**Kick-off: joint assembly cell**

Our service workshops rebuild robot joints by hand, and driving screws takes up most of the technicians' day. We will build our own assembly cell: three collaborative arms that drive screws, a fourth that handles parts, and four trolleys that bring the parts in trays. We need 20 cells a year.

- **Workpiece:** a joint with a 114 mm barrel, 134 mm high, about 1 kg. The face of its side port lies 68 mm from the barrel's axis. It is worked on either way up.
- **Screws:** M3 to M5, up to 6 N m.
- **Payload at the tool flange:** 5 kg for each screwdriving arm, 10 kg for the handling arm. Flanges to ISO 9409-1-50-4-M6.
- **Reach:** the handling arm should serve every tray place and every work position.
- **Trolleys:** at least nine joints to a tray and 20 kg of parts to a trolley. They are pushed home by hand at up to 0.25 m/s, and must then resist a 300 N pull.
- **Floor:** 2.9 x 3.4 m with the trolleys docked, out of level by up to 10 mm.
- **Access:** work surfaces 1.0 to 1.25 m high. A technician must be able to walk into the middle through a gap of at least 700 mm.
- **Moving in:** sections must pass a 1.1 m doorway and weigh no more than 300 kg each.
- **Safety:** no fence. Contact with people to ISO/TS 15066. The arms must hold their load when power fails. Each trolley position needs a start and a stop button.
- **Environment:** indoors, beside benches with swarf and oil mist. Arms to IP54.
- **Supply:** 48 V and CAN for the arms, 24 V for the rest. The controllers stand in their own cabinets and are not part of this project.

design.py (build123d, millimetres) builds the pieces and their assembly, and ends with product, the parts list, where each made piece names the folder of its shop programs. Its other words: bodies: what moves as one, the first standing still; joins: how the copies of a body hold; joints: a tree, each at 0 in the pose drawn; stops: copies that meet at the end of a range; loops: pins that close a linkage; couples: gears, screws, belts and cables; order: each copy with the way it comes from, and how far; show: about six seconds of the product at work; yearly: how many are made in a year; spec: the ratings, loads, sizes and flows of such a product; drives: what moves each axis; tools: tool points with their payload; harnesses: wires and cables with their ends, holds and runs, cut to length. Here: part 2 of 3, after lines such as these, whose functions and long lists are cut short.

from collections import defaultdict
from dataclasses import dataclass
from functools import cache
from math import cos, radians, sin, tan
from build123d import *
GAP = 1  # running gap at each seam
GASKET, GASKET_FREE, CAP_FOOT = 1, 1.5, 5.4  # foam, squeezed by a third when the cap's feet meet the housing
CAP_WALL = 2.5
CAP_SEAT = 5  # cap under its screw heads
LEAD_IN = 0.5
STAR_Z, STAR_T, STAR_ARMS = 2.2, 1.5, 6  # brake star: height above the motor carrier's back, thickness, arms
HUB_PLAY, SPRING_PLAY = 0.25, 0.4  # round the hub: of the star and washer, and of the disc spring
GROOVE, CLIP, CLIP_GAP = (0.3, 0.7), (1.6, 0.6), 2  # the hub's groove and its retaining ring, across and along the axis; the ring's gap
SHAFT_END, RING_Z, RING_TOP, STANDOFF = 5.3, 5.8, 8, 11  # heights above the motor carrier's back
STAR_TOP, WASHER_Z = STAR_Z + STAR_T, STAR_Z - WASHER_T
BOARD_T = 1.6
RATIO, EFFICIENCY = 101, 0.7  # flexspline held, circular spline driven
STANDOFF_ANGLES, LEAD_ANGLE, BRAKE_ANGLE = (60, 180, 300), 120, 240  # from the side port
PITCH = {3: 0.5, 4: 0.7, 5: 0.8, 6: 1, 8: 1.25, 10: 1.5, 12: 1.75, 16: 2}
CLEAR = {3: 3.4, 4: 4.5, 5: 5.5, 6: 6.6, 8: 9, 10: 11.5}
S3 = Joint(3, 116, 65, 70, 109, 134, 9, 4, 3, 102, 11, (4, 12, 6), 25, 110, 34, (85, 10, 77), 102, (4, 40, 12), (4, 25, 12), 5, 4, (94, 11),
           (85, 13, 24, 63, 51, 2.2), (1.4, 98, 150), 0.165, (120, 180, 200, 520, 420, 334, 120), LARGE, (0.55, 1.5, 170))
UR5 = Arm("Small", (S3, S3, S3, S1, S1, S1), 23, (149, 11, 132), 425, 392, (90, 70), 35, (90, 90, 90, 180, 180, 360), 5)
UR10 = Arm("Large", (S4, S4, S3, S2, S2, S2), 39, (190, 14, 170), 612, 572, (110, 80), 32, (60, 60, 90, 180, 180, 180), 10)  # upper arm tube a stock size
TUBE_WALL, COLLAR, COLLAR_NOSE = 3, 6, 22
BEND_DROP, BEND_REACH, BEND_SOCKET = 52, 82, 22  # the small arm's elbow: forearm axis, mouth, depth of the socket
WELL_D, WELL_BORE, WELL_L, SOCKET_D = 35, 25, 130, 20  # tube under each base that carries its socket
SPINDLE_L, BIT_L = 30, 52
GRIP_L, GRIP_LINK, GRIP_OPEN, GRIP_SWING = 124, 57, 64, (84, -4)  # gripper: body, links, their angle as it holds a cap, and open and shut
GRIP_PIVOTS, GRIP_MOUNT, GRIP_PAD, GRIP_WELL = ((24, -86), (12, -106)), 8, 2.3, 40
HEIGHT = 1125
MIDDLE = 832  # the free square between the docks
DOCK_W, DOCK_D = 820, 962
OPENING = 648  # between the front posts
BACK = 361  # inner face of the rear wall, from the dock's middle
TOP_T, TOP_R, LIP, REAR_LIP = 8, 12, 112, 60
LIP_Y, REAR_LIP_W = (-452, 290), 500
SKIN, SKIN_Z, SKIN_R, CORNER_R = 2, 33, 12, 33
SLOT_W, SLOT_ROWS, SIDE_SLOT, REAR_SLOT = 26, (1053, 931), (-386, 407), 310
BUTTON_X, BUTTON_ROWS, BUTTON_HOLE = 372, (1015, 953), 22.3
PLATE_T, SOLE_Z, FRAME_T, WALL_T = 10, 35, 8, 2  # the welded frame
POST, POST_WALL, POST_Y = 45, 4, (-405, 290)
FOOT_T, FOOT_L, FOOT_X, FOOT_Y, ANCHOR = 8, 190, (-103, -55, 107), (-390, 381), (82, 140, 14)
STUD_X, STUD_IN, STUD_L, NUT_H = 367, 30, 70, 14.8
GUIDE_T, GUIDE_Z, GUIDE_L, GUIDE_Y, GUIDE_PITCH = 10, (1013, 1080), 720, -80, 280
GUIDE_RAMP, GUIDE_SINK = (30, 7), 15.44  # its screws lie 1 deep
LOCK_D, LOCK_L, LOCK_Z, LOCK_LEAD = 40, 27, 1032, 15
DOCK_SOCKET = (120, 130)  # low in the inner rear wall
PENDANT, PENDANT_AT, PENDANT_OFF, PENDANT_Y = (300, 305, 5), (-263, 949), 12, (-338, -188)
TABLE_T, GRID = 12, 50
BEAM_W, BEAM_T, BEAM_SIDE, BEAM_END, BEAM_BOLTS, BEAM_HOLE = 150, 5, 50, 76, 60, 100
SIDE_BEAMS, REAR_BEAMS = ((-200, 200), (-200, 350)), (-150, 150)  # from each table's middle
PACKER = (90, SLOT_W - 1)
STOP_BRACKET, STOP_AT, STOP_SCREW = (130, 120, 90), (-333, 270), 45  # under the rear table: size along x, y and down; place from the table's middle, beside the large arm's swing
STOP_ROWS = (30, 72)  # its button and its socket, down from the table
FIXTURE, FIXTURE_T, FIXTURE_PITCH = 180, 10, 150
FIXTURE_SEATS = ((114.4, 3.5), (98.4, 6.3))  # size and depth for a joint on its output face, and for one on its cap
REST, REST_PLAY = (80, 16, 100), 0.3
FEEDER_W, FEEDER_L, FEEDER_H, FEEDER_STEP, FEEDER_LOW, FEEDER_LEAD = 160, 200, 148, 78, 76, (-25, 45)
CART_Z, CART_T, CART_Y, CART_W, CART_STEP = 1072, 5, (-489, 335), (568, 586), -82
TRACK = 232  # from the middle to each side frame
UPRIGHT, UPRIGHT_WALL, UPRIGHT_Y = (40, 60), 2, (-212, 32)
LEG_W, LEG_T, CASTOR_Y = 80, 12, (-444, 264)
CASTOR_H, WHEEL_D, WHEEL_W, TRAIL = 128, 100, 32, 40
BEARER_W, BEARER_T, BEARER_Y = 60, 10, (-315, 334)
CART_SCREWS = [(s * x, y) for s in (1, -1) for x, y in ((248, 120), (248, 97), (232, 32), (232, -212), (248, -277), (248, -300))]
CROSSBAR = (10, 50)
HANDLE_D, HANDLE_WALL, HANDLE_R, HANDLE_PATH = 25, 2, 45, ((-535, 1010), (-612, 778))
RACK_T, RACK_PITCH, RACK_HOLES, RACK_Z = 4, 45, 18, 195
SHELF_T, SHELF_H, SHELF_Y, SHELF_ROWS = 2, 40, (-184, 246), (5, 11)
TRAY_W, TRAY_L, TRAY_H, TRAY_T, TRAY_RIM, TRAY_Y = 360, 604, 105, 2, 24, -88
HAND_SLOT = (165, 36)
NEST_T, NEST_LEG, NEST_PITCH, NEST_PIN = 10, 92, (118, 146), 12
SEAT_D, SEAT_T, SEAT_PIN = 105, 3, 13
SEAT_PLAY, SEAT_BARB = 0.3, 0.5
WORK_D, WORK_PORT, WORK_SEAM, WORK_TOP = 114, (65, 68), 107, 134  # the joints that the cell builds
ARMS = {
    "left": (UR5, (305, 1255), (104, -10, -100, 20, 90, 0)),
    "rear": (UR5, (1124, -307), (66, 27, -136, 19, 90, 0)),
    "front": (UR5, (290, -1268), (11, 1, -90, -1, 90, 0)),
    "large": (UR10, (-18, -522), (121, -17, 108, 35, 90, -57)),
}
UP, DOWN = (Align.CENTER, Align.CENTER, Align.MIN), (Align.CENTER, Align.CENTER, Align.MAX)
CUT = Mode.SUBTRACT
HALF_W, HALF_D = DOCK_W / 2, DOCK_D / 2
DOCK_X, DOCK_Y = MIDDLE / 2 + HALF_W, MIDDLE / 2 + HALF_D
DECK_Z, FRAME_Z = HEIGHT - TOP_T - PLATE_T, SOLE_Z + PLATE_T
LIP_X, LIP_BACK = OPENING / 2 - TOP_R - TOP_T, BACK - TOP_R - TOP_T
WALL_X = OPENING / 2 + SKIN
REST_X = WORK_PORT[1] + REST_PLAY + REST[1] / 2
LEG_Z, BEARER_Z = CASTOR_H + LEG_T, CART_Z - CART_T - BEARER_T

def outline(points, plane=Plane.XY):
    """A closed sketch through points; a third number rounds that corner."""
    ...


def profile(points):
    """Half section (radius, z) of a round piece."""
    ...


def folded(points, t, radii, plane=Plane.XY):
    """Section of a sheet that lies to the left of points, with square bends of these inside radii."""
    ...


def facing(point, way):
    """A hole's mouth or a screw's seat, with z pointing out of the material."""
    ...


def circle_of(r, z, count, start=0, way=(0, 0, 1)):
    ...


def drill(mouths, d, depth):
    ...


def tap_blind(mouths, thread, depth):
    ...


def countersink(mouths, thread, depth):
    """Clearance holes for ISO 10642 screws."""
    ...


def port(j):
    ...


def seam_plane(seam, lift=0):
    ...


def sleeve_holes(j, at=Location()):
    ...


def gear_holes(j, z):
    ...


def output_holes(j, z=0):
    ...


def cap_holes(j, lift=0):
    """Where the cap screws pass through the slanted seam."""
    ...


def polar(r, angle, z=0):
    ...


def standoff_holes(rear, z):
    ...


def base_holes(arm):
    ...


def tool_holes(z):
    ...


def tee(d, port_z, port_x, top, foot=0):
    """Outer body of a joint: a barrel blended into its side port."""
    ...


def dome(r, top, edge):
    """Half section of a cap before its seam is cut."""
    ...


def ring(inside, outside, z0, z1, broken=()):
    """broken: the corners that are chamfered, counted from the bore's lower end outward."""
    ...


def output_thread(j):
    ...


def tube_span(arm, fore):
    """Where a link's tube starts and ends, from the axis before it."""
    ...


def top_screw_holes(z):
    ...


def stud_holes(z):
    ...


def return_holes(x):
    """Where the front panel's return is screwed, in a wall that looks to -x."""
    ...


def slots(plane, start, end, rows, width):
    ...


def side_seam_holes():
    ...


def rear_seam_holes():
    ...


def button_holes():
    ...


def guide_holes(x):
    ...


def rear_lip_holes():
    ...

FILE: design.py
@cache
def make_dock_top():
    """A flat horseshoe with three lips folded down into the opening."""
    x, r, under, relief = OPENING / 2, SKIN_R + SKIN, HEIGHT - TOP_T, TOP_T
    half = [(x, BACK), (x, -HALF_D, r), (HALF_W, -HALF_D, r), (HALF_W, HALF_D, CORNER_R + SKIN)]
    with BuildPart() as top:
        extrude(outline(half + [(-p[0], *p[1:]) for p in half[::-1]], Plane.XY.offset(under)), amount=TOP_T)
        with Locations(*[(s * x, y, under) for s in (1, -1) for y in (LIP_Y[0] - relief / 2, LIP_Y[1] + relief / 2)],
                       *[(s * (REAR_LIP_W + relief) / 2, BACK, under) for s in (1, -1)]):
            Box(relief, relief, TOP_T, align=UP, mode=CUT)
        for s in (1, -1):
            path = [(s * (x + 1), HEIGHT), (s * LIP_X, HEIGHT), (s * LIP_X, HEIGHT - LIP)][::s]
            extrude(folded(path, TOP_T, [TOP_R], Plane.XZ.offset(-LIP_Y[1])), amount=LIP_Y[1] - LIP_Y[0], dir=(0, -1, 0))
        path = [(BACK + 1, HEIGHT), (LIP_BACK, HEIGHT), (LIP_BACK, HEIGHT - REAR_LIP)]
        extrude(folded(path, TOP_T, [TOP_R], Plane.YZ), amount=REAR_LIP_W / 2, both=True)
        countersink(top_screw_holes(HEIGHT), 10, TOP_T)
        drill(guide_holes(LIP_X) + rear_lip_holes(), 6, TOP_T)
    return top.part


def guide_seats():
    return [Pos(k * GUIDE_PITCH, 0, GUIDE_T) for k in (-1, 0, 1)]


@cache
def make_guide():
    """Both ends are ramped, to lead the trolley in."""
    x, flat, tip = GUIDE_L / 2, GUIDE_L / 2 - GUIDE_RAMP[0], GUIDE_T - GUIDE_RAMP[1]
    with BuildPart() as guide:
        extrude(outline([(-x, 0), (x, 0), (x, tip), (flat, GUIDE_T), (-flat, GUIDE_T), (-x, tip)], Plane.XZ), amount=(GUIDE_Z[1] - GUIDE_Z[0]) / 2, both=True)
        with Locations(*guide_seats()):
            CounterSinkHole(CLEAR[6] / 2, GUIDE_SINK / 2, counter_sink_angle=90)
    return guide.part


@cache
def make_foot():
    """x points out of the dock and y toward its middle."""
    (wide, narrow, out), y = FOOT_X, FOOT_L / 2
    with BuildPart() as foot:
        extrude(outline([(narrow, -y, 25), (out, -y, 25), (out, y, 25), (wide, y, 25), (wide, 20, 25)]), amount=FOOT_T)
        drill([Pos(ANCHOR[0], s * ANCHOR[1] / 2, FOOT_T) for s in (1, -1)], ANCHOR[2], FOOT_T)
        drill([Pos(0, STUD_IN, FOOT_T)], 16, FOOT_T)
    return foot.part


@cache
def make_stud():
    """Screwed into its foot and welded; the sole stands on one nut and is locked by another."""
    return ring(0, 16, -STUD_L, 0)


@cache
def make_lock():
    """A holding magnet with a presence contact."""
    with BuildPart() as lock:
        Cylinder(LOCK_D / 2, LOCK_L, align=DOWN)
        drill([Location()], 6, 12)
    return lock.part


@cache
def make_button(part):
    with BuildPart() as button:
        if part == "barrel":
            revolve(profile([(0, -20), (11, -20), (11, 0), (14.75, 0), (14.75, 11, 1.5), (11.3, 11), (11.3, 2), (0, 2)]))
        elif part == "cap":
            revolve(profile([(0, 2), (11.2, 2), (11.2, 11, 0.8), (0, 11)]))
        elif part == "nut":
            add(ring(22, 28, -SKIN - 5, -SKIN))
        else:
            with Locations((0, 0, -20)):
                Box(30, 40, 32, align=DOWN)
    return button.part


def pendant_spots():
    return [(y - PENDANT_AT[0], z - PENDANT_AT[1]) for y in PENDANT_Y for z in SLOT_ROWS]


@cache
def make_pendant_plate():
    with BuildPart() as plate:
        with BuildSketch():
            RectangleRounded(*PENDANT[:2], 20)
            with Locations(*pendant_spots()):
                Circle(CLEAR[8] / 2, mode=CUT)
        extrude(amount=PENDANT[2])
    return plate.part


@cache
def make_spacer():
    return ring(8.4, 16, 0, PENDANT_OFF)


# ---------------------------------------------------------------- tables, fixtures and presenters
TABLES = {  # middle, size, holes in the grid, beams
    "left": ((0, DOCK_Y), (MIDDLE, DOCK_D), (9, 15), [Pos(0, y) for y in SIDE_BEAMS[0]]),
    "rear": ((DOCK_X, 0), (DOCK_W, MIDDLE), (9, 12), [Pos(x, 0) * Rot(0, 0, 90) for x in REAR_BEAMS]),
    "front": ((0, -DOCK_Y), (MIDDLE, DOCK_D), (9, 15), [Pos(0, y) for y in SIDE_BEAMS[1]]),
}
FIXTURES = {"left": ((-25, -175), 180), "rear": ((-75, -50), 270), "front": ((-25, -25), 90)}  # from the table's middle; where the rest stands
FEEDERS = {"left": ((-270, 343), 270), "rear": ((259, 281), 180), "front": ((286, 262), 180)}  # where the nose points


def feeder_feet():
    return [Pos(x, 0) for x in (-70, 20)]


def table_holes(name):
    """Size, whether it is tapped, and places on the table's top."""
    middle, _, (columns, rows), _ = TABLES[name]
    arms = [(arm, Pos(x - middle[0], y - middle[1])) for key, (arm, (x, y), _) in ARMS.items() if key == name or (key, name) == ("large", "front")]
    feeder = Pos(*FEEDERS[name][0]) * Rot(0, 0, FEEDERS[name][1])
    grid = [p for p in GridLocations(GRID, GRID, columns, rows).local_locations
            if all((p.position - at.position).length > arm.foot[0] / 2 + 4 for arm, at in arms)]
    bolts = [Pos(*tuple((at * h).position)[:2]) for arm, at in arms for h in base_holes(arm)]
    return [(8, True, grid + bolts), (WELL_D + 2, False, [at for _, at in arms]), (CLEAR[6], False, [feeder * h for h in feeder_feet()]), (16, False, [feeder * Pos(*FEEDER_LEAD)]),
            *[(6, True, [Pos(*STOP_AT) * h for h in stop_screws()])] * (name == "rear")]


@cache
def make_table(name):
    width, depth = TABLES[name][1]
    with BuildPart() as table:
        with BuildSketch():
            RectangleRounded(width - 1, depth - 1, 15)
            for d, _, places in table_holes(name):
                with Locations(*places):
                    Circle(d / 2, mode=CUT)
        extrude(amount=-TABLE_T)
    return table.part


def pan_section(width, depth, t, plane):
    """An upturned channel with its back on z = 0."""
    return folded([(width / 2, -depth), (width / 2, 0), (-width / 2, 0), (-width / 2, -depth)], t, [t, t], plane)


def beam_holes():
    z = SLOT_ROWS[0] - HEIGHT + TABLE_T
    return [facing((s * (MIDDLE / 2 - BEAM_T), k * BEAM_BOLTS / 2, z), (-s, 0, 0)) for s in (1, -1) for k in (1, -1)]


@cache
def make_beam():
    with BuildPart() as beam:
        extrude(pan_section(BEAM_W, BEAM_SIDE, BEAM_T, Plane.YZ), amount=MIDDLE / 2 - 2 * BEAM_T - 25, both=True)
        extrude(pan_section(MIDDLE, BEAM_END + 10, BEAM_T, Plane.XZ), amount=BEAM_W / 2 - 3 * BEAM_T, both=True)
        with BuildSketch():
            Circle(BEAM_HOLE / 2)  # passes the large arm's socket well
            with GridLocations(8.5 * GRID, 0, 2, 1):
                SlotCenterToCenter(GRID / 2, CLEAR[8])
        extrude(amount=-BEAM_T, mode=CUT)
        with Locations(*[Pos(s * (MIDDLE / 2 - 2 * BEAM_T - 25 + BEAM_T / 2), k * (BEAM_W / 2 - 2.5 * BEAM_T)) for s in (1, -1) for k in (1, -1)]):
            Box(BEAM_T, BEAM_T, BEAM_T, align=DOWN, mode=CUT)
        drill(beam_holes(), CLEAR[8], BEAM_T)
    return beam.part


@cache
def make_packer():
    """Fills the cladding's slot behind a beam's end, so that the screws clamp through steel."""
    with BuildPart() as packer:
        with BuildSketch():
            SlotOverall(*PACKER)
            with GridLocations(BEAM_BOLTS, 0, 2, 1):
                Circle(CLEAR[8] / 2, mode=CUT)
        extrude(amount=SKIN)
    return packer.part


def stop_screws():
    return [Pos(0, s * STOP_SCREW) for s in (1, -1)]


def stop_hole():
    return Plane((-STOP_BRACKET[0] / 2, 0, -STOP_ROWS[0]), x_dir=(0, -1, 0), z_dir=(-1, 0, 0)).location


def stop_inlet():
    """On the bracket's far side, with z pointing in."""
    return facing((STOP_BRACKET[0] / 2, 0, -STOP_ROWS[1]), (-1, 0, 0))


@cache
def make_stop_bracket():
    """Hangs under the rear table, with its button toward the middle and its socket behind."""
    width, length, depth = STOP_BRACKET
    with BuildPart() as bracket:
        extrude(pan_section(width, depth, SKIN, Plane.XZ), amount=length / 2, both=True)
        fillet(bracket.edges().filter_by(Axis.X).group_by(Axis.Z)[0], 10)
        drill([stop_hole()], BUTTON_HOLE, SKIN)
        drill([stop_inlet() * Pos(0, 0, SKIN)], 16.5, SKIN)
        drill(stop_screws(), CLEAR[6], SKIN)
    return bracket.part


def fixture_holes():
    return [Pos(0, 0, FIXTURE_T) * p for p in GridLocations(FIXTURE_PITCH, FIXTURE_PITCH, 2, 2).local_locations]


def rest_holes():
    return [facing((REST_X, s * 25, 0), (0, 0, -1)) for s in (1, -1)]


@cache
def make_fixture_plate():
    with BuildPart() as plate:
        Box(FIXTURE, FIXTURE, FIXTURE_T, align=UP)
        for seat in FIXTURE_SEATS:
            drill([Pos(0, 0, FIXTURE_T)], *seat)
        countersink(fixture_holes(), 8, FIXTURE_T)
        countersink(rest_holes(), 6, FIXTURE_T)
    return plate.part


@cache
def make_rest():
    """The workpiece's port bears on it against the screwdriver's torque."""
    with BuildPart() as rest:
        with Locations((REST_X, 0, 0)):
            Box(REST[1], REST[0], REST[2], align=UP)
        tap_blind(rest_holes(), 6, 13)
    return rest.part


def feeder_side():
    x, step = FEEDER_L / 2, FEEDER_L / 2 - FEEDER_STEP
    return [(-x, 0), (x, 0), (x, FEEDER_LOW, 3), (step, FEEDER_LOW, 3), (step, FEEDER_H, 3), (-x, FEEDER_H, 3)]


@cache
def make_feeder(part):
    with BuildPart() as feeder:
        if part == "case":
            extrude(outline(feeder_side(), Plane.XZ), amount=FEEDER_W / 2 - 3, both=True)
            drill([Rot(180, 0, 0) * h for h in feeder_feet()], 6, 12)
        elif part == "side":
            extrude(outline(feeder_side(), Plane.XZ), amount=1.5, both=True)
        else:
            with Locations((FEEDER_L / 2 - FEEDER_STEP + 3, 0, FEEDER_LOW)):
                Box(48, 32, 12, align=(Align.MIN, Align.CENTER, Align.MIN))
                Box(FEEDER_STEP - 3, 12, 7, align=(Align.MIN, Align.CENTER, Align.MIN))
            with Locations(*[(FEEDER_L / 2, y, FEEDER_LOW + 7) for y in (-11, 11)]):
                Box(10, 12, 40, align=(Align.MIN, Align.CENTER, Align.MAX))
                Box(14, 12, 7, align=(Align.MAX, Align.CENTER, Align.MAX))
    return feeder.part


# ---------------------------------------------------------------- trolleys, in their dock's frame
@cache
def make_leg():
    with BuildPart() as leg:
        with BuildSketch():
            with Locations((0, sum(CASTOR_Y) / 2)):
                SlotCenterToCenter(CASTOR_Y[1] - CASTOR_Y[0], LEG_W, rotation=90)
        extrude(amount=LEG_T)
        drill([Pos(0, y, LEG_T) for y in CASTOR_Y], 12, LEG_T)
    return leg.part


@cache
def make_upright():
    with BuildPart() as upright:
        with BuildSketch():
            RectangleRounded(*UPRIGHT, 2 * UPRIGHT_WALL)
            RectangleRounded(UPRIGHT[0] - 2 * UPRIGHT_WALL, UPRIGHT[1] - 2 * UPRIGHT_WALL, UPRIGHT_WALL, mode=CUT)
        extrude(amount=BEARER_Z - LEG_Z)
    return upright.part


def bearer_holes():
    return [Pos(x - TRACK, y, 0) for x, y in CART_SCREWS if x > 0]


@cache
def make_bearer():
    """Carries the trolley's top."""
    x = BEARER_W / 2
    with BuildPart() as bearer:
        extrude(outline([(-x, BEARER_Y[0], 5), (x, BEARER_Y[0], 5), (x, BEARER_Y[1], 5), (-x, BEARER_Y[1], 5)]), amount=BEARER_T / 2, both=True)
        drill([Pos(0, 0, BEARER_T / 2) * h for h in bearer_holes()], 8, BEARER_T)
    return bearer.part


@cache
def make_crossbar():
    """The lock pulls on it."""
    with BuildPart() as bar:
        Box(2 * TRACK + BEARER_W - 20, *CROSSBAR)
    return bar.part


def handle_path():
    face = UPRIGHT_Y[0] - UPRIGHT[1] / 2
    (y0, z0), (y1, z1) = HANDLE_PATH
    return [(0, face, z0), (0, y0, z0), (0, y1, z1), (0, face, z1)]


@cache
def make_handle():
    with BuildPart() as handle:
        with BuildLine():
            FilletPolyline(*handle_path(), radius=HANDLE_R)
        with BuildSketch(Plane(handle_path()[0], z_dir=(0, -1, 0))):
            Circle(HANDLE_D / 2)
            Circle(HANDLE_D / 2 - HANDLE_WALL, mode=CUT)
        sweep()
    return handle.part


def rack_spots(rows):
    """Tapped holes for the shelves, as (y, z)."""
    return [(y, RACK_Z + k * RACK_PITCH) for k in rows for y in (UPRIGHT_Y[0] + UPRIGHT[1] / 2 + 20, UPRIGHT_Y[1] - UPRIGHT[1] / 2 - 20)]


@cache
def make_rack():
    """Drawn flat."""
    start, end = UPRIGHT_Y[0] + UPRIGHT[1] / 2, UPRIGHT_Y[1] - UPRIGHT[1] / 2
    with BuildPart() as rack:
        with BuildSketch():
            add(outline([(start, LEG_Z), (end, LEG_Z), (end, BEARER_Z), (start, BEARER_Z)]))
            with Locations(*rack_spots(range(RACK_HOLES))):
                Circle(2, mode=CUT)
        extrude(amount=RACK_T)
    return rack.part


def shelf_holes():
    x = TRACK - UPRIGHT[0] / 2 - SHELF_T
    return [facing((s * x, y, -SHELF_H / 2 - 2), (-s, 0, 0)) for s in (1, -1) for y, _ in rack_spots([0])]


@cache
def make_shelf():
    width, length = 2 * TRACK - UPRIGHT[0], SHELF_Y[1] - SHELF_Y[0]
    with BuildPart() as shelf:
        extrude(pan_section(width, SHELF_H, SHELF_T, Plane.XZ.offset(-sum(SHELF_Y) / 2)), amount=length / 2 - 2 * SHELF_T - 1, both=True)
        extrude(Pos(0, sum(SHELF_Y) / 2) * pan_section(length, SHELF_H, SHELF_T, Plane.YZ), amount=width / 2 - 2 * SHELF_T - 1, both=True)
        drill(shelf_holes(), CLEAR[4], SHELF_T)
    return shelf.part


def cart_holes():
    return [Pos(x, y, CART_T) for x, y in CART_SCREWS]


@cache
def make_cart_top():
    front, rear = (w / 2 for w in CART_W)
    half = [(front, CART_Y[0], 30), (front, CART_STEP - 10), (rear, CART_STEP), (rear, CART_Y[1], 30)]
    with BuildPart() as top:
        with BuildSketch():
            add(outline(half + [(-p[0], *p[1:]) for p in half[::-1]]))
            with Locations((0, TRAY_Y)):
                RectangleRounded(TRAY_W + 4.5, TRAY_L + 4.5, 3, mode=CUT)
                with GridLocations(0, TRAY_L + 2 * TRAY_RIM + HAND_SLOT[1] - 12, 1, 2):
                    RectangleRounded(*HAND_SLOT, 10, mode=CUT)
        extrude(amount=CART_T)
        drill(cart_holes(), CLEAR[8], CART_T)
    return top.part


@cache
def make_tray():
    """Hangs by its rim, whose underside lies at z = 0."""
    t = TRAY_T
    with BuildPart() as tray:
        for width, length, plane, turn in ((TRAY_W, TRAY_L, Plane.XZ, 0), (TRAY_L, TRAY_W, Plane.YZ, 90)):
            x, reach, rim = width / 2, length / 2 - 2 * t - 1, TRAY_RIM
            extrude(folded([(-x - rim, 0), (-x, 0), (-x, -TRAY_H), (x, -TRAY_H), (x, 0), (x + rim, 0)], t, [t] * 4, plane), amount=reach, both=True)
            for side in (turn, turn + 180):
                mitre = outline([(x + t + 2, -reach), (x + t + 2, -reach - 8), (x + rim, -reach - rim - t - 2, 2), (x + rim, reach + rim + t + 2, 2), (x + t + 2, reach + 8), (x + t + 2, reach)])
                extrude(Rot(0, 0, side) * mitre, amount=t, dir=(0, 0, 1))
        with Locations(*[(s * (TRAY_W / 2 + TRAY_RIM), k * 250, 0) for s in (1, -1) for k in (1, -1)]):
            Cylinder(9, t, align=UP, mode=CUT)
        with Locations(*[(s * 150, k * (TRAY_L / 2 + TRAY_RIM / 2 + 2), 0) for s in (1, -1) for k in (1, -1)]):
            Cylinder(5, t, align=UP, mode=CUT)
        extrude(slots(Plane.XZ, -55, 55, [-38], 28), amount=TRAY_L, both=True, mode=CUT)
    return tray.part


def nest_places():
    return [(i * NEST_PITCH[0], (k - 1.5) * NEST_PITCH[1]) for k in range(4) for i in (-1, 0, 1)]


def nest_leg_holes():
    return [Pos(s * 1.3 * NEST_PITCH[0], k * NEST_PITCH[1], NEST_T) for s in (1, -1) for k in (1, -1)]


@cache
def make_nest():
    with BuildPart() as nest:
        with BuildSketch():
            RectangleRounded(TRAY_W - 2 * TRAY_T - 1, TRAY_L - 2 * TRAY_T - 1, 5)
        extrude(amount=NEST_T)
        drill([Pos(*p, NEST_T) for p in nest_places()], NEST_PIN, NEST_T)
        drill(nest_leg_holes(), 5, NEST_T)
    return nest.part


@cache
def make_nest_pin():
    """The ridges of its grooves, which bite into the plate, are drawn as a step"""
    r, ridge = NEST_PIN / 2, NEST_PIN / 2 + 0.04
    with BuildPart() as pin:
        revolve(profile([(0, 0), (ridge, 0, LEAD_IN), (ridge, NEST_T), (r, NEST_T), (r, 40, 1), (0, 40)]))
    return pin.part


@cache
def make_seat():
    """Centres a cap by its rim. A slit stub with a barb snaps it into the nest plate."""
    stub, under = (NEST_PIN - SEAT_PLAY) / 2, -NEST_T - SEAT_PLAY
    with BuildPart() as seat:
        revolve(profile([(stub - 1.6, 0), (stub, 0), (stub, under), (NEST_PIN / 2 + SEAT_BARB, under), (NEST_PIN / 2 + SEAT_BARB, under - 0.5),
                         (stub - 0.5, under - 3), (stub - 1.6, under - 3)]))
        for turn in (0, 90):
            Box(2 * NEST_PIN, 2.5, 2 * NEST_T, rotation=(0, 0, turn), align=DOWN, mode=CUT)
        Cylinder(SEAT_D / 2, SEAT_T, align=UP)
        with PolarLocations(38, 3, 90):
            Cylinder(3.5, SEAT_PIN, align=UP)
    return seat.part


@cache
def make_castor(part):
    """The swivel axis is z, with the head's top at z = 0; the wheel trails towards +x."""
    axle, leg = WHEEL_D / 2 - CASTOR_H, WHEEL_W / 2 + 2
    with BuildPart() as castor:
        if part == "head":
            revolve(profile([(0, -12), (6, -12), (6, -6), (30, -6), (30, 0, 2), (6, 0), (6, LEG_T), (0, LEG_T)]))
        elif part == "wheel":
            with Locations(Pos(TRAIL, 0, axle) * Rot(90, 0, 0)):
                half = [(4.05, leg - 0.1), (10, leg - 0.1), (10, 8), (36, 8), (38, WHEEL_W / 2), (WHEEL_D / 2, WHEEL_W / 2, 8)]
                with BuildPart(mode=Mode.PRIVATE) as tyre:
                    revolve(outline(half + [(p[0], -p[1], *p[2:]) for p in half[::-1]], Plane.XZ))
                add(tyre.part)
        else:
            add(ring(12.1, 58, -12, -6.05))
            for s in (1, -1):
                extrude(outline([(-22, -9), (22, -9), (TRAIL + 14, axle - 12, 10), (TRAIL - 12, axle - 12, 10)], Plane.XZ.offset(s * (leg + 1.25))), amount=1.25, both=True)
            with Locations((TRAIL, 0, axle)):
                Cylinder(4, 2 * leg + 9, rotation=(90, 0, 0))
            if part == "brake":
                extrude(outline([(20, -8), (50, -14), (62, -22), (86, -20), (86, -23), (61, -25), (48, -17), (20, -11)], Plane.XZ), amount=leg, both=True)
    return castor.part


# ---------------------------------------------------------------- workpieces
@cache
def make_work_housing():
    with BuildPart() as housing:
        add(tee(WORK_D, *WORK_PORT, WORK_TOP))
        split(bisect_by=seam_plane(WORK_SEAM), keep=Keep.BOTTOM)
        drill([Rot(180, 0, 0)], WORK_D - 12, 12)
        drill([Pos(0, 0, WORK_TOP)], WORK_D - 8, WORK_TOP - 16)
        drill([facing((WORK_PORT[1], 0, WORK_PORT[0]), (1, 0, 0))], WORK_D - 18, 9)
    return housing.part


@cache
def make_work_cap():
    with BuildPart() as cap:
        revolve(dome(WORK_D / 2, WORK_TOP, 9))
        revolve(dome(WORK_D / 2 - CAP_WALL, WORK_TOP - CAP_WALL, 8), mode=CUT)
        split(bisect_by=seam_plane(WORK_SEAM), keep=Keep.TOP)
    return cap.part


@cache
def make_work_rotor():
    with BuildPart() as rotor:
        revolve(profile([(6, -30), (9, -30), (9, 2), (WORK_D / 2 - 6.1, 2), (WORK_D / 2 - 6.1, 12), (6, 12)]))
    return rotor.part


@cache
def make_work_flange():
    with BuildPart() as flange:
        revolve(profile([(6.2, 0), (WORK_D / 2 - 6.1, 0), (WORK_D / 2 - 6.1, 8), (38, 8), (38, 15, 1), (26, 15), (26, 11), (15, 11), (15, 22, 1), (6.2, 22)]))
        drill(circle_of(45, 8, 8), 4.5, 8)
    return flange.part


# ---------------------------------------------------------------- layout: where each copy stands, on which body, and when it goes in
# Every screw, stud, standoff and castor stem goes in with medium threadlocker; the gears' screws are grade 12.9.
spots, pieces, bodies = defaultdict(list), {}, {"frame": []}
joins, joints, drives, couples, loops, stops, tools, harnesses = [], [], [], [], [], [], [], []
X, Y, Z = (1, 0, 0), (0, 1, 0), (0, 0, 1)
DARK, BLUE, WHITE, GREY, STEEL = "#555553 paint", "#bcdcf7 plastic", "#f8f8f8 paint", "#6c707c paint", "mild steel S235"
ALUMINIUM = "aluminium 6061-T6"


def point(frame, p=(0, 0, 0)):
    return [round(v, 3) for v in (frame * Pos(*p)).position]


def way(frame, v=Z, sign=1):
    return [round(sign * c, 6) for c in (frame * Pos(*v)).position - frame.position]


def made(name, material, finish, **more):
    pieces[name] = {"folder": name.lower().replace(" ", "_"), "material": material, "finish": finish, **more}
    return name


def bought(name, sold_as, material=None, finish=None, grams=None, **more):
    given = {"material": material, "finish": finish, "grams": grams}
    pieces[name] = {"bought": sold_as, **{k: v for k, v in given.items() if v}, **more}
    return name


def thread(d, mouth, depth, male=False, pitch=None):
    return {"male": male, "d": d, "pitch": pitch or PITCH[d], "from": point(mouth), "to": point(mouth, (0, 0, -depth))}


def put(name, at, body="frame"):
    spots[name].append(at)
    copy = f"{name}-{len(spots[name])}"
    bodies.setdefault(body, []).append(copy)
    return copy


def step(copies, direction=None, travel=30):
    copies = copies if isinstance(copies, list) else [copies]
    return {"put": copies, "from": direction, "travel": travel} if direction else {"put": copies}


def group(name, steps, direction, travel):
    return [{"group": name, "steps": steps}, step("@" + name, direction, travel)]


def screws(standard, d, length, seats, body="frame", finish="black steel", deep=0, via=None):
    """Puts a screw on each seat; those that point the same way share a step. deep: the seat lies so far in; via: the move that brings it in line."""
    kind = {"ISO4762": "Cap", "ISO7380": "Button", "ISO10642": "Countersunk"}[standard]
    name, steps = bought(f"{kind} screw M{d}x{length}", f"{standard} M{d}x{length}", finish=finish), {}
    for seat in seats:
        steps.setdefault(tuple(round(c, 4) + 0 for c in way(seat)), {"put": [], "path": [way(seat, sign=length + 2), via]} if via else step([], way(seat), length + 2 + deep))["put"].append(put(name, seat, body))
    return list(steps.values())


def hinge(name, on, moves, frame, axis=Z, **more):
    joints.append({"name": name, "type": "hinge", "on": on, "moves": moves, "at": point(frame), "axis": way(frame, axis), **more})


def seam(j, mouth, body, sleeve):
    """The radial screws of a sleeve, and their band. It waits stretched on the barrel and is slid over them, for which "opened" stands"""
    band = put(made(f"{j.name} band", "rubber EPDM", "black rubber"), mouth, body)
    joins.append([band, sleeve, "press"])
    return screws("ISO10642", *j.link_screw[:2], sleeve_holes(j, mouth), body) + [{"put": [band], "in_place": "opened"}]


def cap(j, at, body, housing):
    gasket = put(made(f"{j.name} gasket", "foam", "black rubber"), at * seam_plane(j.seam).location, body)
    cover = put(made(f"{j.name} cap", "PA12", BLUE), at, body)
    joins.append([gasket, housing, "glue"])  # self-adhesive
    return [step(gasket, way(at), 50), step(cover, way(at), 60), *screws("ISO4762", 3, 12, [at * h for h in cap_holes(j, GASKET + CAP_SEAT)], body, deep=j.top - j.seam + 15)]


def slip_hub(name, j, deck, body):
    """The brake star in its friction mount. Gives the hub and the steps.
    It is built dry and tried on the bench: by size it slips at 0.27, 0.47, 1.34 and 3.1 N m, within a tenth."""
    b, down, (t, free, newtons) = j.rear, way(deck, sign=-1), j.spring
    disc = f"disc spring {b.spring_d} x {b.hub + SPRING_PLAY:g} x {t}, free height {free}, {newtons} N at {b.spring_h} mm"
    snap = f"flat wire snap ring for a {b.hub} shaft, {CLIP[0]} x {CLIP[1]}, groove {b.groove_d:g} x {GROOVE[1]}"
    hub = put(made(f"{b.name} brake hub", "phosphor bronze", "bronze"), deck, body)
    star = put(made(f"{b.name} brake star", "steel C45", "blackened steel"), deck * Pos(0, 0, STAR_Z), name + " star")
    washer = put(made(f"{b.name} friction washer", "phosphor bronze", "bronze"), deck * Pos(0, 0, WASHER_Z), body)
    spring = put(bought(f"{j.name} brake spring", disc, "spring steel", "phosphated, dark grey"), deck, body)
    clip = put(bought(f"{b.name} retaining ring", snap, "spring steel", "blackened spring steel", flexible=True), deck, body)
    hinge(name + " slip", body, name + " star", deck, holds_by=[washer, star])
    return hub, [step(hub), *(step(part, down, 10) for part in (star, washer, spring, clip))]


def drive_unit(name, j, at, out, body, out_body):
    """One joint without its cap: the housing stands at `at`, the output at `out`. Gives its steps and its main copies."""
    b, up, down, rotor_body, deck = j.rear, way(at), way(at, sign=-1), name + " rotor", at * Pos(0, 0, j.deck)
    gear = f"strain wave reducer, hollow hat unit {j.gear}, 100 to 1, with crossed roller bearing"
    motor = f"frameless torque motor {j.motor[0]} x {j.motor[1]}, bore {j.motor[4]}, {j.torque[0]} N m, {j.winding} N m/A, 48 V"
    brake = "pin brake: tubular solenoid 11 x 16 with sprung pin, 48 V 1 W, power off locks"
    housing = put(made(f"{j.name} housing", "aluminium A356", DARK), at, body)
    carrier = put(made(f"{j.name} motor carrier", ALUMINIUM, "aluminium"), at, body)
    plate = put(made(f"{j.name} front plate", ALUMINIUM, "aluminium"), at, body)
    stator = put(bought(f"{j.name} stator", motor, "laminated silicon steel, potted copper", "copper", j.grams[5]), at, body)
    rotor = put(bought(f"{j.name} rotor", motor, "steel ring with neodymium magnets", "nickel", j.grams[6]), at, rotor_body)
    shaft = put(made(f"{j.name} rotor shaft", "aluminium 7075-T6", "aluminium"), at, rotor_body)
    front, back = ([put(bought(f"Bearing {b.bearing} {race} ring", f"BEARING {b.bearing}"), at * Pos(0, 0, z), on) for race, on in (("inner", rotor_body), ("outer", body))]
                   for z in (j.nose - b.width, j.floor))
    flex = put(bought(f"{j.name} flexspline", gear, "alloy steel", "bright steel", j.grams[0]), at, body)
    spline = put(bought(f"{j.name} circular spline", gear, "ductile iron", "grey steel", j.grams[1]), out, out_body)
    cam = put(bought(f"{j.name} wave generator", gear, "alloy steel", "bright steel", j.grams[2]), at, rotor_body)
    outer = put(bought(f"{j.name} output bearing outer ring", gear, "bearing steel", "grey steel", j.grams[3]), at, body)
    tapped = [thread(j.out_screw[0], h, output_thread(j)) for h in output_holes(j, j.flange + j.spline[1])]
    inner = put(bought(f"{j.name} output bearing inner ring", gear, "bearing steel", "bright steel", j.grams[4], threads=tapped), out, out_body)
    seal = put(bought(f"{j.name} shaft seal", f"rotary shaft seal {j.spigot} x {j.gear_d} x 3.5, NBR", "rubber NBR", "black rubber"), at, body)
    flange = put(made(f"{j.name} output flange", ALUMINIUM, "aluminium"), out, out_body)
    tube = put(made(f"{j.name} cable tube", ALUMINIUM, "aluminium"), out, out_body)
    hub, slipping = slip_hub(name, j, deck, rotor_body)
    motor_ring = put(bought(f"{b.name} motor encoder ring", f"magnetic encoder ring {2 * b.ring_r[2]:g}, bore {2 * b.ring_r[1]:g}", "steel, bonded ferrite", "dark grey", round(b.ring_r[2] ** 2 / 50, 1)), deck, rotor_body)
    out_ring = put(bought(f"{b.name} output encoder ring", f"absolute magnetic encoder ring {2 * b.ring_r[0]:g}, bore {b.tube}", "neodymium", "nickel", b.tube / 4), out * Pos(0, 0, j.deck), out_body)
    standoff = bought("Board standoff", f"male-female hexagon standoff M3 x {STANDOFF} + 6, brass", "brass", "brass", 2,
                      threads=[thread(3, Location(), 6, True), thread(3, Pos(0, 0, STANDOFF), 7)])
    standoffs = [put(standoff, at * h, body) for h in standoff_holes(b, j.deck)]
    board = put(made(f"{b.name} drive board", "FR4", "green"), deck * Pos(0, 0, STANDOFF), body)
    on_board = deck * polar(b.pin_r, BRAKE_ANGLE, STANDOFF + BOARD_T)
    solenoid = put(bought("Brake solenoid", brake, "steel, copper", "zinc steel", 8), on_board, body)
    pin = put(bought("Brake pin", brake, "hardened steel", "bright steel", 2), on_board, body)
    joins.extend([[stator, carrier, "glue"], [rotor, shaft, "glue"], [cam, shaft, "press"], [hub, shaft, "press"], [motor_ring, hub, "glue"],
                  [front[0], shaft, "glue"], [back[0], shaft, "glue"], [front[1], plate, "glue"], [back[1], carrier, "glue"],
                  [seal, housing, "press"], [tube, flange, "glue"], [out_ring, tube, "glue"], [solenoid, board, "solder"]])
    spinning = [step(shaft), step(rotor, up, j.deck), step(front, down, j.nose), step(back, up, 25)]
    core = [step(carrier), step(stator, down, j.floor), *group(f"{name} shaft", spinning, down, j.deck), step(plate, down, j.nose + 5),
            step([flex, spline, cam, outer, inner], down, j.nose), *group(f"{name} brake", slipping, up, 10), step(motor_ring, up, 10), step(standoffs, up, 10)]
    steps = [step(housing), *group(f"{name} drive", core, down, j.deck + 15),
             *screws("ISO4762", *j.gear_screw[:2], [at * h for h in gear_holes(j, j.flange + j.spline[1])], body), step(seal, down, 10),
             *group(f"{name} output", [step(flange), step(tube, up, 10)], down, j.deck + 15),
             *screws("ISO4762", *j.out_screw[:2], [out * h for h in output_holes(j)], out_body), step(out_ring, up, j.top - j.deck),
             *group(f"{name} board", [step(board), step([solenoid, pin], up, 15)], up, j.top - j.deck),
             *screws("ISO4762", 3, 6, [deck * h for h in standoff_holes(b, STANDOFF + BOARD_T)], body)]
    return steps, dict(housing=housing, stator=stator, rotor=rotor, cam=cam, flex=flex, spline=spline, board=board, tube=tube, flange=flange)


def arm_frames(key):
    """For each joint the frame of its housing and of its output."""
    arm, place, q = ARMS[key]
    j, frames = arm.joints, []
    out = Pos(*place, HEIGHT + arm.base + GAP)
    frames.append((out * Rot(0, 0, q[0]), out))
    out = frames[0][0] * port(j[0]) * Pos(0, 0, GAP)
    frames.append((out * Rot(0, 0, 180 + q[1]), out))
    at = frames[1][0] * Pos(arm.upper, 0, j[1].port_z) * Rot(180 * (arm is UR10), 0, 0) * Rot(0, 0, 180) * Pos(0, 0, -j[2].port_z)
    frames.append((at, at * Rot(0, 0, 180 + q[2])))
    drop = j[2].port_z if arm is UR10 else BEND_DROP
    at = frames[2][1] * Pos(arm.fore, 0, -GAP - drop) * Rot(180 * (arm is UR10), 0, 0) * Rot(0, 0, 180) * Pos(0, 0, -j[3].port_z)
    for k in (3, 4, 5):
        frames.append((at, at * Rot(0, 0, q[k] + (180, 180, 0)[k - 3])))
        if k < 5:
            at = frames[k][1] * Pos(0, 0, -GAP) * port(j[k + 1]).inverse()
    return frames

def link_tube(key, fore, first, second, body):
    """A tube with its collars, between the mouths `first` and `second`; the small arm's forearm starts in its elbow bend instead."""
    arm = ARMS[key][0]
    d, along = arm.tubes[fore], way(first[1])
    tube = put(made(f"{arm.name} {'forearm' if fore else 'upper arm'} tube", "aluminium 6063-T6", "#b4b4b4 anodised aluminium"), first[1] * Pos(0, 0, COLLAR), body)
    steps = [step(tube)]
    for (j, mouth), sign in ((first, -1), (second, 1)):
        if j:
            collar = put(made(f"{j.name} collar {d}", ALUMINIUM, "aluminium"), mouth, body)
            joins.append([collar, tube, "glue"])
            steps.append(step(collar, [sign * c for c in along], COLLAR_NOSE + 5))
    return tube, steps


def gripper(flange, body):
    """A two-finger gripper with parallel jaws, holding a cap."""
    unit, at = "two-finger servo gripper with motor and worm gearbox, 120 mm stroke, 40 N, 48 V, CAN", flange
    mount = put(bought("Gripper mount", unit, "aluminium", "#3a3a3a paint", 75), at, body)
    case = put(bought("Gripper body", unit, "aluminium", "#ececec paint", 480), at, body)
    parts, geared, swing = [case], [], Pos(GRIP_LINK * sin(radians(GRIP_OPEN)), 0, -GRIP_LINK * cos(radians(GRIP_OPEN)))
    for side, turn in (("first", 0), ("second", 180)):
        outer, inner = (at * Rot(0, 0, turn) * Pos(x, 0, z) for x, z in GRIP_PIVOTS)
        geared.append(put(bought("Gripper geared link", unit, "aluminium", "aluminium", 45), outer * Rot(0, -GRIP_OPEN, 0), f"{side} geared link"))
        parts += [geared[-1], put(bought("Gripper guide link", unit, "aluminium", "aluminium", 15), inner * Rot(0, -GRIP_OPEN, 0), f"{side} guide link"),
                  put(bought("Gripper finger", unit, "aluminium", "black", 45), outer * swing, f"{side} finger"),
                  put(bought("Gripper pad", unit, "rubber NBR", "black rubber", 2), outer * swing, f"{side} finger")]
        hinge("grip" if side == "first" else "second grip", body, f"{side} geared link", outer, Y, **({"range": [GRIP_OPEN - angle for angle in GRIP_SWING], "after": {"held cap": 60}} if side == "first" else {}))
        hinge(f"{side} guide", body, f"{side} guide link", inner, Y)
        hinge(f"{side} finger", f"{side} geared link", f"{side} finger", outer * swing, Y)
        loops.append({"between": [f"{side} guide link", f"{side} finger"], "at": point(inner * swing), "axis": way(inner, Y)})
    couples.append({"follows": "second grip", "drive": "grip", "ratio": 1, "between": geared[::-1], "unit": True})
    drives.append({"joint": "grip", "by": [case, geared[0]], "rated": 2.5, "peak": 4, "speed": 90, "brake": True})
    # The cap is only pinched between the pads, and is free once they open
    held = put("Loose cap", at * Pos(0, 0, -152 - WORK_TOP) * Rot(0, 0, 90), "held cap")
    joints.append({"name": "held cap", "type": "slide", "on": body, "moves": "held cap", "at": point(at, (0, 0, -160)), "axis": way(at, sign=-1),
                   "range": [0, 60], "comes_out": True, "holds_by": [parts[4], held]})
    below = way(at, sign=-1)
    return case, [step(mount, below, 10), *screws("ISO10642", 6, 16, [at * h for h in tool_holes(-GRIP_MOUNT)], body), step(parts, below, 20), step(held, below, 60)]


AXES = ("base", "shoulder", "elbow", "wrist 1", "wrist 2", "wrist 3")
UNITS, ENDS = {}, {}


def robot(key):
    arm, place, q = ARMS[key]
    j, frames, links, units, caps = arm.joints, arm_frames(key), ["frame"] + [f"{key} link {k}" for k in range(1, 7)], [], []
    for k, (at, out) in enumerate(frames):
        name, carried = f"{key} {AXES[k]}", k < 2  # the first two housings ride on their own outputs
        body, out_body = (links[k + 1], links[k]) if carried else (links[k], links[k + 1])
        steps, unit = drive_unit(name, j[k], at, out, body, out_body)
        units.append(steps)
        UNITS[key, k] = unit
        caps += cap(j[k], at, body, unit["housing"])
        limit = 160 if k == 2 else 360
        hinge(name, links[k], links[k + 1], at, **({} if k == 5 and arm is UR5 else {"range": [-limit - q[k], limit - q[k]]}))
        hinge(name + " rotor", body, name + " rotor", at)
        couples.append({"follows": name + " rotor", "drive": name, "ratio": -RATIO if carried else RATIO, "between": [unit["cam"], unit["flex" if carried else "spline"]], "unit": True})
        drives.append({"joint": name, "by": [unit["stator"], unit["rotor"]], "rated": j[k].torque[1], "peak": j[k].torque[2], "speed": arm.speeds[k], "brake": True})
    foot, ports, mouths = Pos(*place, HEIGHT), [at * port(size) for size, (at, _) in zip(j, frames)], [out * Pos(0, 0, -GAP) for _, out in frames]

    def joint(k, direction):
        return group(f"{key} {AXES[k]}", units[k], direction, j[k].depth + 20)

    def port_seam(k, body):
        return seam(j[k], ports[k], body, UNITS[key, k]["housing"])

    base = put(made(f"{arm.name} base", ALUMINIUM, "#d1daeb anodised aluminium" if arm is UR5 else "#9a9a9a anodised aluminium"), foot)
    well = put(made("Socket well", ALUMINIUM, "aluminium"), foot)
    socket = put(bought("Base socket", "circular connector M23, 6 pins, panel, with potted leads, 250 V, 20 A", "nickel-plated brass", "nickel", 45,
                        threads=[thread(SOCKET_D, Pos(0, 0, 9), 9, True, 1.5)]), foot * Pos(0, 0, -WELL_L))
    joins.append([well, base, "glue"])
    steps = group(f"{key} foot", [step(base), step(well, [0, 0, -1], 15), step(socket, [0, 0, -1], 15)], [0, 0, 1], WELL_L + 30)
    steps += screws("ISO4762", 8, 20 if arm is UR5 else 25, [foot * h for h in base_holes(arm)])
    footing, steps = steps, joint(0, way(mouths[0]))
    steps += joint(1, way(ports[0])) + port_seam(0, links[1])
    steps += group(f"{key} upper arm", link_tube(key, False, (j[1], ports[1]), (j[2], ports[2]), links[2])[1], way(ports[1]), 30) + port_seam(1, links[2])
    steps += joint(2, way(ports[1])) + port_seam(2, links[2])
    if arm is UR10:
        head = mouths[2] * Rot(180, 0, 0)
        casting = put(made("Elbow head", "aluminium A356", DARK), head, links[3])
        steps += [step(casting, way(head), 30)] + seam(S3, mouths[2], links[3], casting)
        steps += group(f"{key} forearm", link_tube(key, True, (S3, head * port(S3)), (j[3], ports[3]), links[3])[1], way(head, X), 30) + seam(S3, head * port(S3), links[3], casting)
        caps += cap(S3, head, links[3], casting)
    else:
        bend = put(made("Elbow bend", "aluminium A356", DARK), mouths[2], links[3])
        start = mouths[2] * Pos(tube_span(arm, True)[0] - COLLAR, 0, -BEND_DROP) * Rot(0, 90, 0)
        tube, forearm = link_tube(key, True, (None, start), (j[3], ports[3]), links[3])
        joins.append([tube, bend, "glue"])
        steps += group(f"{key} forearm", forearm + [step(bend, way(start, sign=-1), 30)], way(mouths[2], sign=-1), 30) + seam(S3, mouths[2], links[3], bend)
    for k in (3, 4, 5):
        steps += joint(k, way(ports[k], sign=-1)) + port_seam(k, links[k])
    flange = put(made(f"{arm.name} tool flange", ALUMINIUM, "#c6c9e2 anodised aluminium" if arm is UR5 else "#9a9a9a anodised aluminium"), mouths[5], links[6])
    face, down = mouths[5] * Pos(0, 0, -arm.tool), way(mouths[5], sign=-1)
    steps += [step(flange, down, 20)] + seam(j[5], mouths[5], links[6], flange)
    tools.append({"on": flange, "at": point(face), "payload_kg": arm.payload})
    if arm is UR10:
        tool, fitting = gripper(face, links[6])
    else:
        tool = put(made("Driver spindle", "stainless steel 303", "steel"), face, links[6])
        bit = put(bought("Driver bit", "magnetic screwdriver bit, hexagon 2.5, M6 shank", "hardened tool steel", "#8a8a8a steel", 12,
                         threads=[thread(6, Pos(0, 0, 9), 9, True)]), face * Pos(0, 0, -SPINDLE_L), links[6])
        fitting = [step(tool, down, 10), *screws("ISO4762", 6, 12, [face * h for h in tool_holes(-5)], links[6]), step(bit, down, 12)]
    ENDS[key] = dict(socket=socket, flange=flange, tool=tool, face=face, foot=foot)
    return footing + group(f"{key} arm", steps + fitting, [0, 0, 1], 40) + seam(j[0], mouths[0], links[0], base) + caps


SIDE = Plane(origin=(0, 0, 0), x_dir=Y, z_dir=X).location  # stands a flat wall up along y
ACROSS = Plane(origin=(0, 0, 0), x_dir=X, z_dir=(0, -1, 0)).location  # and along x
DOCKS = {"front": Pos(-DOCK_X, -DOCK_Y), "right": Pos(DOCK_X, -DOCK_Y), "left": Pos(-DOCK_X, DOCK_Y) * Rot(0, 0, 180), "rear": Pos(DOCK_X, DOCK_Y) * Rot(0, 0, 180)}


def mirrored(seats):
    return [facing((-h.position.X, h.position.Y, h.position.Z), (-way(h)[0], *way(h)[1:])) for h in seats]


def dock(key):
    at, up, frame_paint = DOCKS[key], [0, 0, 1], "#5c5d58 paint"
    sole, deck = (put(made(name, STEEL, frame_paint), at * Pos(0, 0, z)) for name, z in (("Dock sole", SOLE_Z), ("Dock deck", DECK_Z)))
    posts = [put(made("Dock post", STEEL, frame_paint), at * Pos(s * (WALL_X + WALL_T + POST / 2), y) * Rot(0, 0, 90 - 90 * s)) for s in (1, -1) for y in POST_Y]
    frames = [put(made("Side frame", STEEL, frame_paint), at * Pos(x, 0) * SIDE) for x in (HALF_W - SKIN - FRAME_T, SKIN - HALF_W)]
    frames.append(put(made("Rear frame", STEEL, frame_paint), at * Pos(0, HALF_D - SKIN) * ACROSS))
    walls = [put(made("Inner side wall", "steel DC01", "#343434 paint"), at * Pos(x, 0) * SIDE) for x in (WALL_X, -WALL_X - WALL_T)]
    walls.append(put(made("Inner rear wall", "steel DC01", "#343434 paint"), at * Pos(0, BACK + SKIN + WALL_T) * ACROSS))
    strut = put(made("Lock strut", STEEL, frame_paint), at * facing((0, BACK + SKIN + WALL_T, LOCK_Z), Y))
    joins.extend([part, plate, "weld"] for part in posts + frames + walls for plate in (sole, deck))  # MIG fillets, stitched on the thin walls
    joins.extend([strut, end, "weld"] for end in (walls[2], frames[2]))
    outward = [way(at, X), way(at, X, -1), way(at, Y)]
    steps = [step(sole), step(posts, up), step(deck, up)] + [step(wall, [-c for c in v]) for wall, v in zip(walls[::-1], outward[::-1])]
    steps += [step(strut, outward[2])] + [step(f, v) for f, v in zip(frames, outward)]
    back = at * facing((0, BACK + SKIN, LOCK_Z), Y)
    lock = put(bought("Trolley lock", "holding magnet 40 x 27, 24 V 5 W, 400 N, with presence contact", "steel", "zinc steel", 220, threads=[thread(6, Location(), 12)]), back)
    steps += [step(lock, way(back, sign=-1))] + screws("ISO4762", 6, 12, [back * Pos(0, 0, WALL_T)], deep=HALF_D - BACK)
    unit, inlet = "circular connector M12 A, 12 pins, panel, with nut, 30 V, 1.5 A", at * facing((DOCK_SOCKET[0], BACK + SKIN, DOCK_SOCKET[1]), Y)
    socket = put(bought("Dock socket", unit, "nickel-plated brass", "nickel", 20, threads=[thread(16, Pos(0, 0, 9), 9, True, 1.5)]), inlet)
    socket_nut = put(bought("Dock socket nut", unit, "nickel-plated brass", "nickel", 4, threads=[thread(16, Pos(0, 0, 3), 3, False, 1.5)]), inlet * Pos(0, 0, WALL_T))
    steps += [step(socket, way(inlet, sign=-1), 12), step(socket_nut, way(inlet), 10)]
    studs = [put(bought("Levelling stud", f"ROD M16x{STUD_L}", finish="black steel"), at * h) for h in stud_holes(STUD_L + 2)]
    lower, upper = ([put(bought("Levelling nut", "ISO4032 M16", finish="zinc steel"), at * h) for h in stud_holes(z)] for z in (SOLE_Z - NUT_H, FRAME_Z))
    feet = [put(made("Foot plate", STEEL, WHITE), at * Pos(s * STUD_X, y, FOOT_T / 2) * Rot(180 * (y > 0), 180 * (s < 0), 0) * Pos(0, 0, -FOOT_T / 2)) for s in (1, -1) for y in FOOT_Y]
    for n, (foot, stud, nut) in enumerate(zip(feet, studs, lower), 1):
        joins.append([stud, foot, "weld"])
        steps += group(f"{key} foot {n}", [step(foot), step(stud, up, 10), step(nut, up, STUD_L)], [0, 0, -1], STUD_L)
    steps += [{"put": pair, "path": [[0, 0, 45], way(at, X, s * 80)]} for pair, s in ((upper[:2], 1), (upper[2:], -1))]
    panel = put(made("Right front panel", "steel DC01", GREY), at)
    fascia, blocks = [step(panel)], []
    for hole, colour, sold_as in zip(button_holes(), ("Green", "Red"), ("1 NO", "2 NC")):
        unit = f"flush push button for a 22 mm hole, {sold_as}, 24 V 1 A"
        barrel = put(bought(f"{colour} button barrel", unit, "nickel-plated zinc", "chrome", 20, threads=[thread(22, Pos(0, 0, -1), 14, True, 1.5)]), at * hole)
        face = put(bought(f"{colour} button", unit, "pc", "#1c6b22 plastic" if colour == "Green" else "#8c1010 plastic", 2.5), at * hole)
        nut = put(bought(f"{colour} button nut", unit, "pa66", "grey plastic", 3, threads=[thread(22, Pos(0, 0, -SKIN), 5, False, 1.5)]), at * hole)
        blocks.append(put(bought(f"{colour} button contacts", unit, "pa66", "grey plastic", 30), at * hole))
        fascia += [step([barrel, face], way(at * hole), 25), step(nut, way(at * hole, sign=-1), 22), step(blocks[-1], way(at * hole, sign=-1), 10)]
    steps += group(f"{key} fascia", fascia, way(at, Y, -1), 120) + [step(put(made("Left front panel", "steel DC01", GREY), at), way(at, Y, -1), 120)]
    steps += [step(put(made(f"{hand} corner panel", "steel DC01", GREY), at), way(at, (0.7071 * s, 0.7071, 0)), 40) for hand, s in (("Right", 1), ("Left", -1))]
    seats = side_seam_holes()
    steps += screws("ISO7380", 6, 8, [at * h for h in seats + mirrored(seats) + rear_seam_holes()], finish=GREY)
    seats = return_holes(OPENING / 2)
    steps += screws("ISO7380", 4, 8, [at * h for h in seats + mirrored(seats)], finish="zinc steel")
    steps += [step(put(made("Dock top", "aluminium 5052-H32", WHITE), at), up, LIP + 10)] + screws("ISO10642", 10, 20, [at * h for h in top_screw_holes(HEIGHT)], finish="zinc steel")
    for s in (1, -1):
        strip = at * Plane((s * LIP_X, GUIDE_Y, sum(GUIDE_Z) / 2), x_dir=Y, z_dir=(-s, 0, 0)).location
        steps += [step(put(made("Guide strip", "acetal (POM)", "#666666 plastic"), strip), way(strip))]
        steps += screws("ISO10642", 6, 16, [strip * Pos(0, 0, -1) * h for h in guide_seats()], finish="zinc steel")
    if key == "left":
        plate = at * Pos(HALF_W - SKIN + PENDANT_OFF, *PENDANT_AT) * SIDE
        spacers = [put(bought("Pendant spacer", f"aluminium spacer 8.4 x 16 x {PENDANT_OFF}", "aluminium", "aluminium", 5), plate * Pos(*p, -PENDANT_OFF)) for p in pendant_spots()]
        steps += [step(spacers, way(plate)), step(put(made("Pendant plate", "aluminium 5052-H32", "#767b78 paint"), plate), way(plate))]
        steps += screws("ISO7380", 8, 25, [plate * Pos(*p, PENDANT[2]) for p in pendant_spots()], finish="#767b78 paint")
    ENDS[key, "dock"] = {"lock": lock, "socket": socket, "socket nut": socket_nut, "blocks": blocks, "frame": frames[0], "rear wall": walls[2]}
    return group(f"{key} dock", steps, up, 50)


def workpiece(at, body, upturned, front=None):
    """A joint that the cell is building, standing on its output face or on its cap."""
    unit, at = "workpiece: robot joint, part built", at * Pos(0, 0, WORK_TOP) * Rot(180, 0, 0) if upturned else at
    parts = [put(bought("Work housing", unit, "aluminium", DARK, 600, prop=True), at, body), put(bought("Work cap", unit, "plastic", BLUE, 40, prop=True), at, body)]
    if front == "rotor":
        parts.append(put(bought("Work rotor", unit, "aluminium", "#dfe4fa paint", 230, prop=True), at, body))
    elif front:
        parts.append(put(bought("Work gear", unit, "steel", "#dfe4f0 paint", 400, prop=True), at * Pos(0, 0, 12) * Rot(180, 0, 0), body))
    return parts


def stop_button(at):
    """For a technician in the middle; the same button and socket as on a dock."""
    hole, inlet = at * stop_hole(), at * stop_inlet()
    bracket = put(made("Stop bracket", "steel DC01", GREY), at)
    socket, socket_nut = put("Dock socket", inlet), put("Dock socket nut", inlet * Pos(0, 0, SKIN))
    button, nut, block = [put("Red button barrel", hole), put("Red button", hole)], put("Red button nut", hole), put("Red button contacts", hole)
    ENDS["stop"] = dict(at=at, socket=socket, block=block)
    steps = [step(bracket), step(socket, way(inlet, sign=-1), 12), step(socket_nut, way(inlet), 10),
             step(button, way(hole), 25), step(nut, way(hole, sign=-1), 22), step(block, way(hole, sign=-1), 10)]
    seats = [at * h * facing((0, 0, -SKIN), (0, 0, -1)) for h in stop_screws()]
    return group("middle stop", steps, [0, 0, -1], 100) + screws("ISO4762", 6, 12, seats, deep=STOP_BRACKET[2])


def table(key):
    middle, _, _, beams = TABLES[key]
    at, up, steps = Pos(*middle, HEIGHT), [0, 0, 1], []
    for beam in (at * b * Pos(0, 0, -TABLE_T) for b in beams):
        for s in (1, -1):
            slot = beam * Plane((s * (MIDDLE / 2 + SKIN), 0, SLOT_ROWS[0] - HEIGHT + TABLE_T), x_dir=Y, z_dir=(-s, 0, 0)).location
            steps.append(step(put(made("Beam packer", "steel DC01", "zinc steel"), slot), way(slot), 10))
        steps += [step(put(made("Table beam", STEEL, "#5c5d58 paint"), beam), up, 120)] + screws("ISO4762", 8, 16, [beam * h for h in beam_holes()], via=[0, 0, -100])
    top = put(made(f"{key.capitalize()} table", STEEL, WHITE), at)
    steps.append(step(top, up))
    reach = (4.5 if key == "rear" else 4) * GRID
    steps += screws("ISO4762", 8, 16, [at * b * facing((s * reach, 0, -TABLE_T - BEAM_T), (0, 0, -1)) for b in beams for s in (1, -1)])
    if key == "rear":
        steps += stop_button(at * Pos(*STOP_AT, -TABLE_T))
    fixture = at * Pos(*FIXTURES[key][0]) * Rot(0, 0, FIXTURES[key][1])
    plate = put(made("Fixture plate", ALUMINIUM, "#d5dcf5 anodised aluminium"), fixture)
    rest = put(made("Fixture rest", ALUMINIUM, "#b9bdd6 anodised aluminium"), fixture * Pos(0, 0, FIXTURE_T))
    steps += group(f"{key} fixture", [step(plate), step(rest, up), *screws("ISO10642", 6, 20, [fixture * h for h in rest_holes()])], up, 20)
    steps += screws("ISO10642", 8, 20, [fixture * h for h in fixture_holes()])
    upturned = key != "front"
    work = workpiece(fixture * Pos(0, 0, FIXTURE_T - FIXTURE_SEATS[upturned][1]), "frame", upturned, {"left": "rotor", "rear": "gear"}.get(key))
    joins.append([work[upturned], plate, "rests"])
    feeder, unit = at * Pos(*FEEDERS[key][0]) * Rot(0, 0, FEEDERS[key][1]), "automatic screw presenter M3 to M5, 24 V 12 W, with hopper, rail and screw sensor"
    parts = [put(bought("Presenter case", unit, "steel sheet", WHITE, 2400, threads=[thread(6, Rot(180, 0, 0) * h, 12) for h in feeder_feet()]), feeder),
             put(bought("Presenter nose", unit, "stainless steel", "#c6c9e2 steel", 120), feeder),
             *[put(bought("Presenter side", unit, "steel sheet", "#141414 paint", 240), feeder * Pos(0, s * (FEEDER_W - 3) / 2)) for s in (1, -1)]]
    ENDS[key, "feeder"] = dict(case=parts[0], at=feeder, table=top)
    return steps + [step(work, up, 120), step(parts, up)] + screws("ISO4762", 6, 20, [feeder * h * facing((0, 0, -TABLE_T), (0, 0, -1)) for h in feeder_feet()])


def tray_load(key, tray, at, body):
    """What each tray holds. Places count from the trolley's handle end."""
    places, up = [at * Pos(*p) for p in nest_places()], [0, 0, 1]
    floor, top = TRAY_T - TRAY_H, TRAY_T - TRAY_H + NEST_LEG + NEST_T
    if key == "left":
        loads = [workpiece(p * Pos(0, 0, floor) * Rot(0, 0, -90), body, True, "rotor") for p in places[:9]]
        joins.extend([work[1], tray, "rests"] for work in loads)
        return [step(work, up, 150) for work in loads]
    nest = put(made("Nest plate", "acetal (POM)", "#2a2a2a plastic"), at * Pos(0, 0, top - NEST_T), body)
    leg = bought("Nest leg", f"male-female hexagon standoff M5 x {NEST_LEG} + {NEST_T}, aluminium", "aluminium", "aluminium", 15, threads=[thread(5, Location(), NEST_T, True)])
    legs = [put(leg, at * h * Pos(0, 0, top - 2 * NEST_T) * Rot(180, 0, 0), body) for h in nest_leg_holes()]
    joins.extend([one, tray, "rests"] for one in legs)
    steps, loads = [step(nest), step(legs, [0, 0, -1], 12)], []
    if key == "front":
        pegs = [put(made("Cap seat", "PA12", "#aeaeae plastic"), p * Pos(0, 0, top), body) for p in places]
        for k in (0, 1, 2, 3, 4, 5, 7, 8):
            loads.append([put("Loose cap", places[k] * Pos(0, 0, top) * Rot(0, 0, 30) * seam_plane(WORK_SEAM).location.inverse(), body)])
    elif key == "rear":
        pin = bought("Nest pin", f"grooved pin {NEST_PIN} x 40, grooved at one end, steel", "steel", "bright steel", 35)
        pegs = [put(pin, p * Pos(0, 0, top - NEST_T), body) for p in places]
        loads = [[put(bought("Loose gear", "workpiece: gear flange", "steel", "#dfe4f0 paint", 400), p * Pos(0, 0, top), body)] for p in places[:9]]
    else:
        pegs, loads = [], [workpiece(p * Pos(0, 0, top) * Rot(0, 0, 90), body, False) for p in places[:9]]
    joins.extend([peg, nest, "snap" if key == "front" else "press"] for peg in pegs)
    joins.extend([work[0], nest, "rests"] for work in loads)
    return group(f"{key} nest", steps + [step(pegs, up, 15)] * bool(pegs), up, TRAY_H + 10) + [step(work, up, 150) for work in loads]
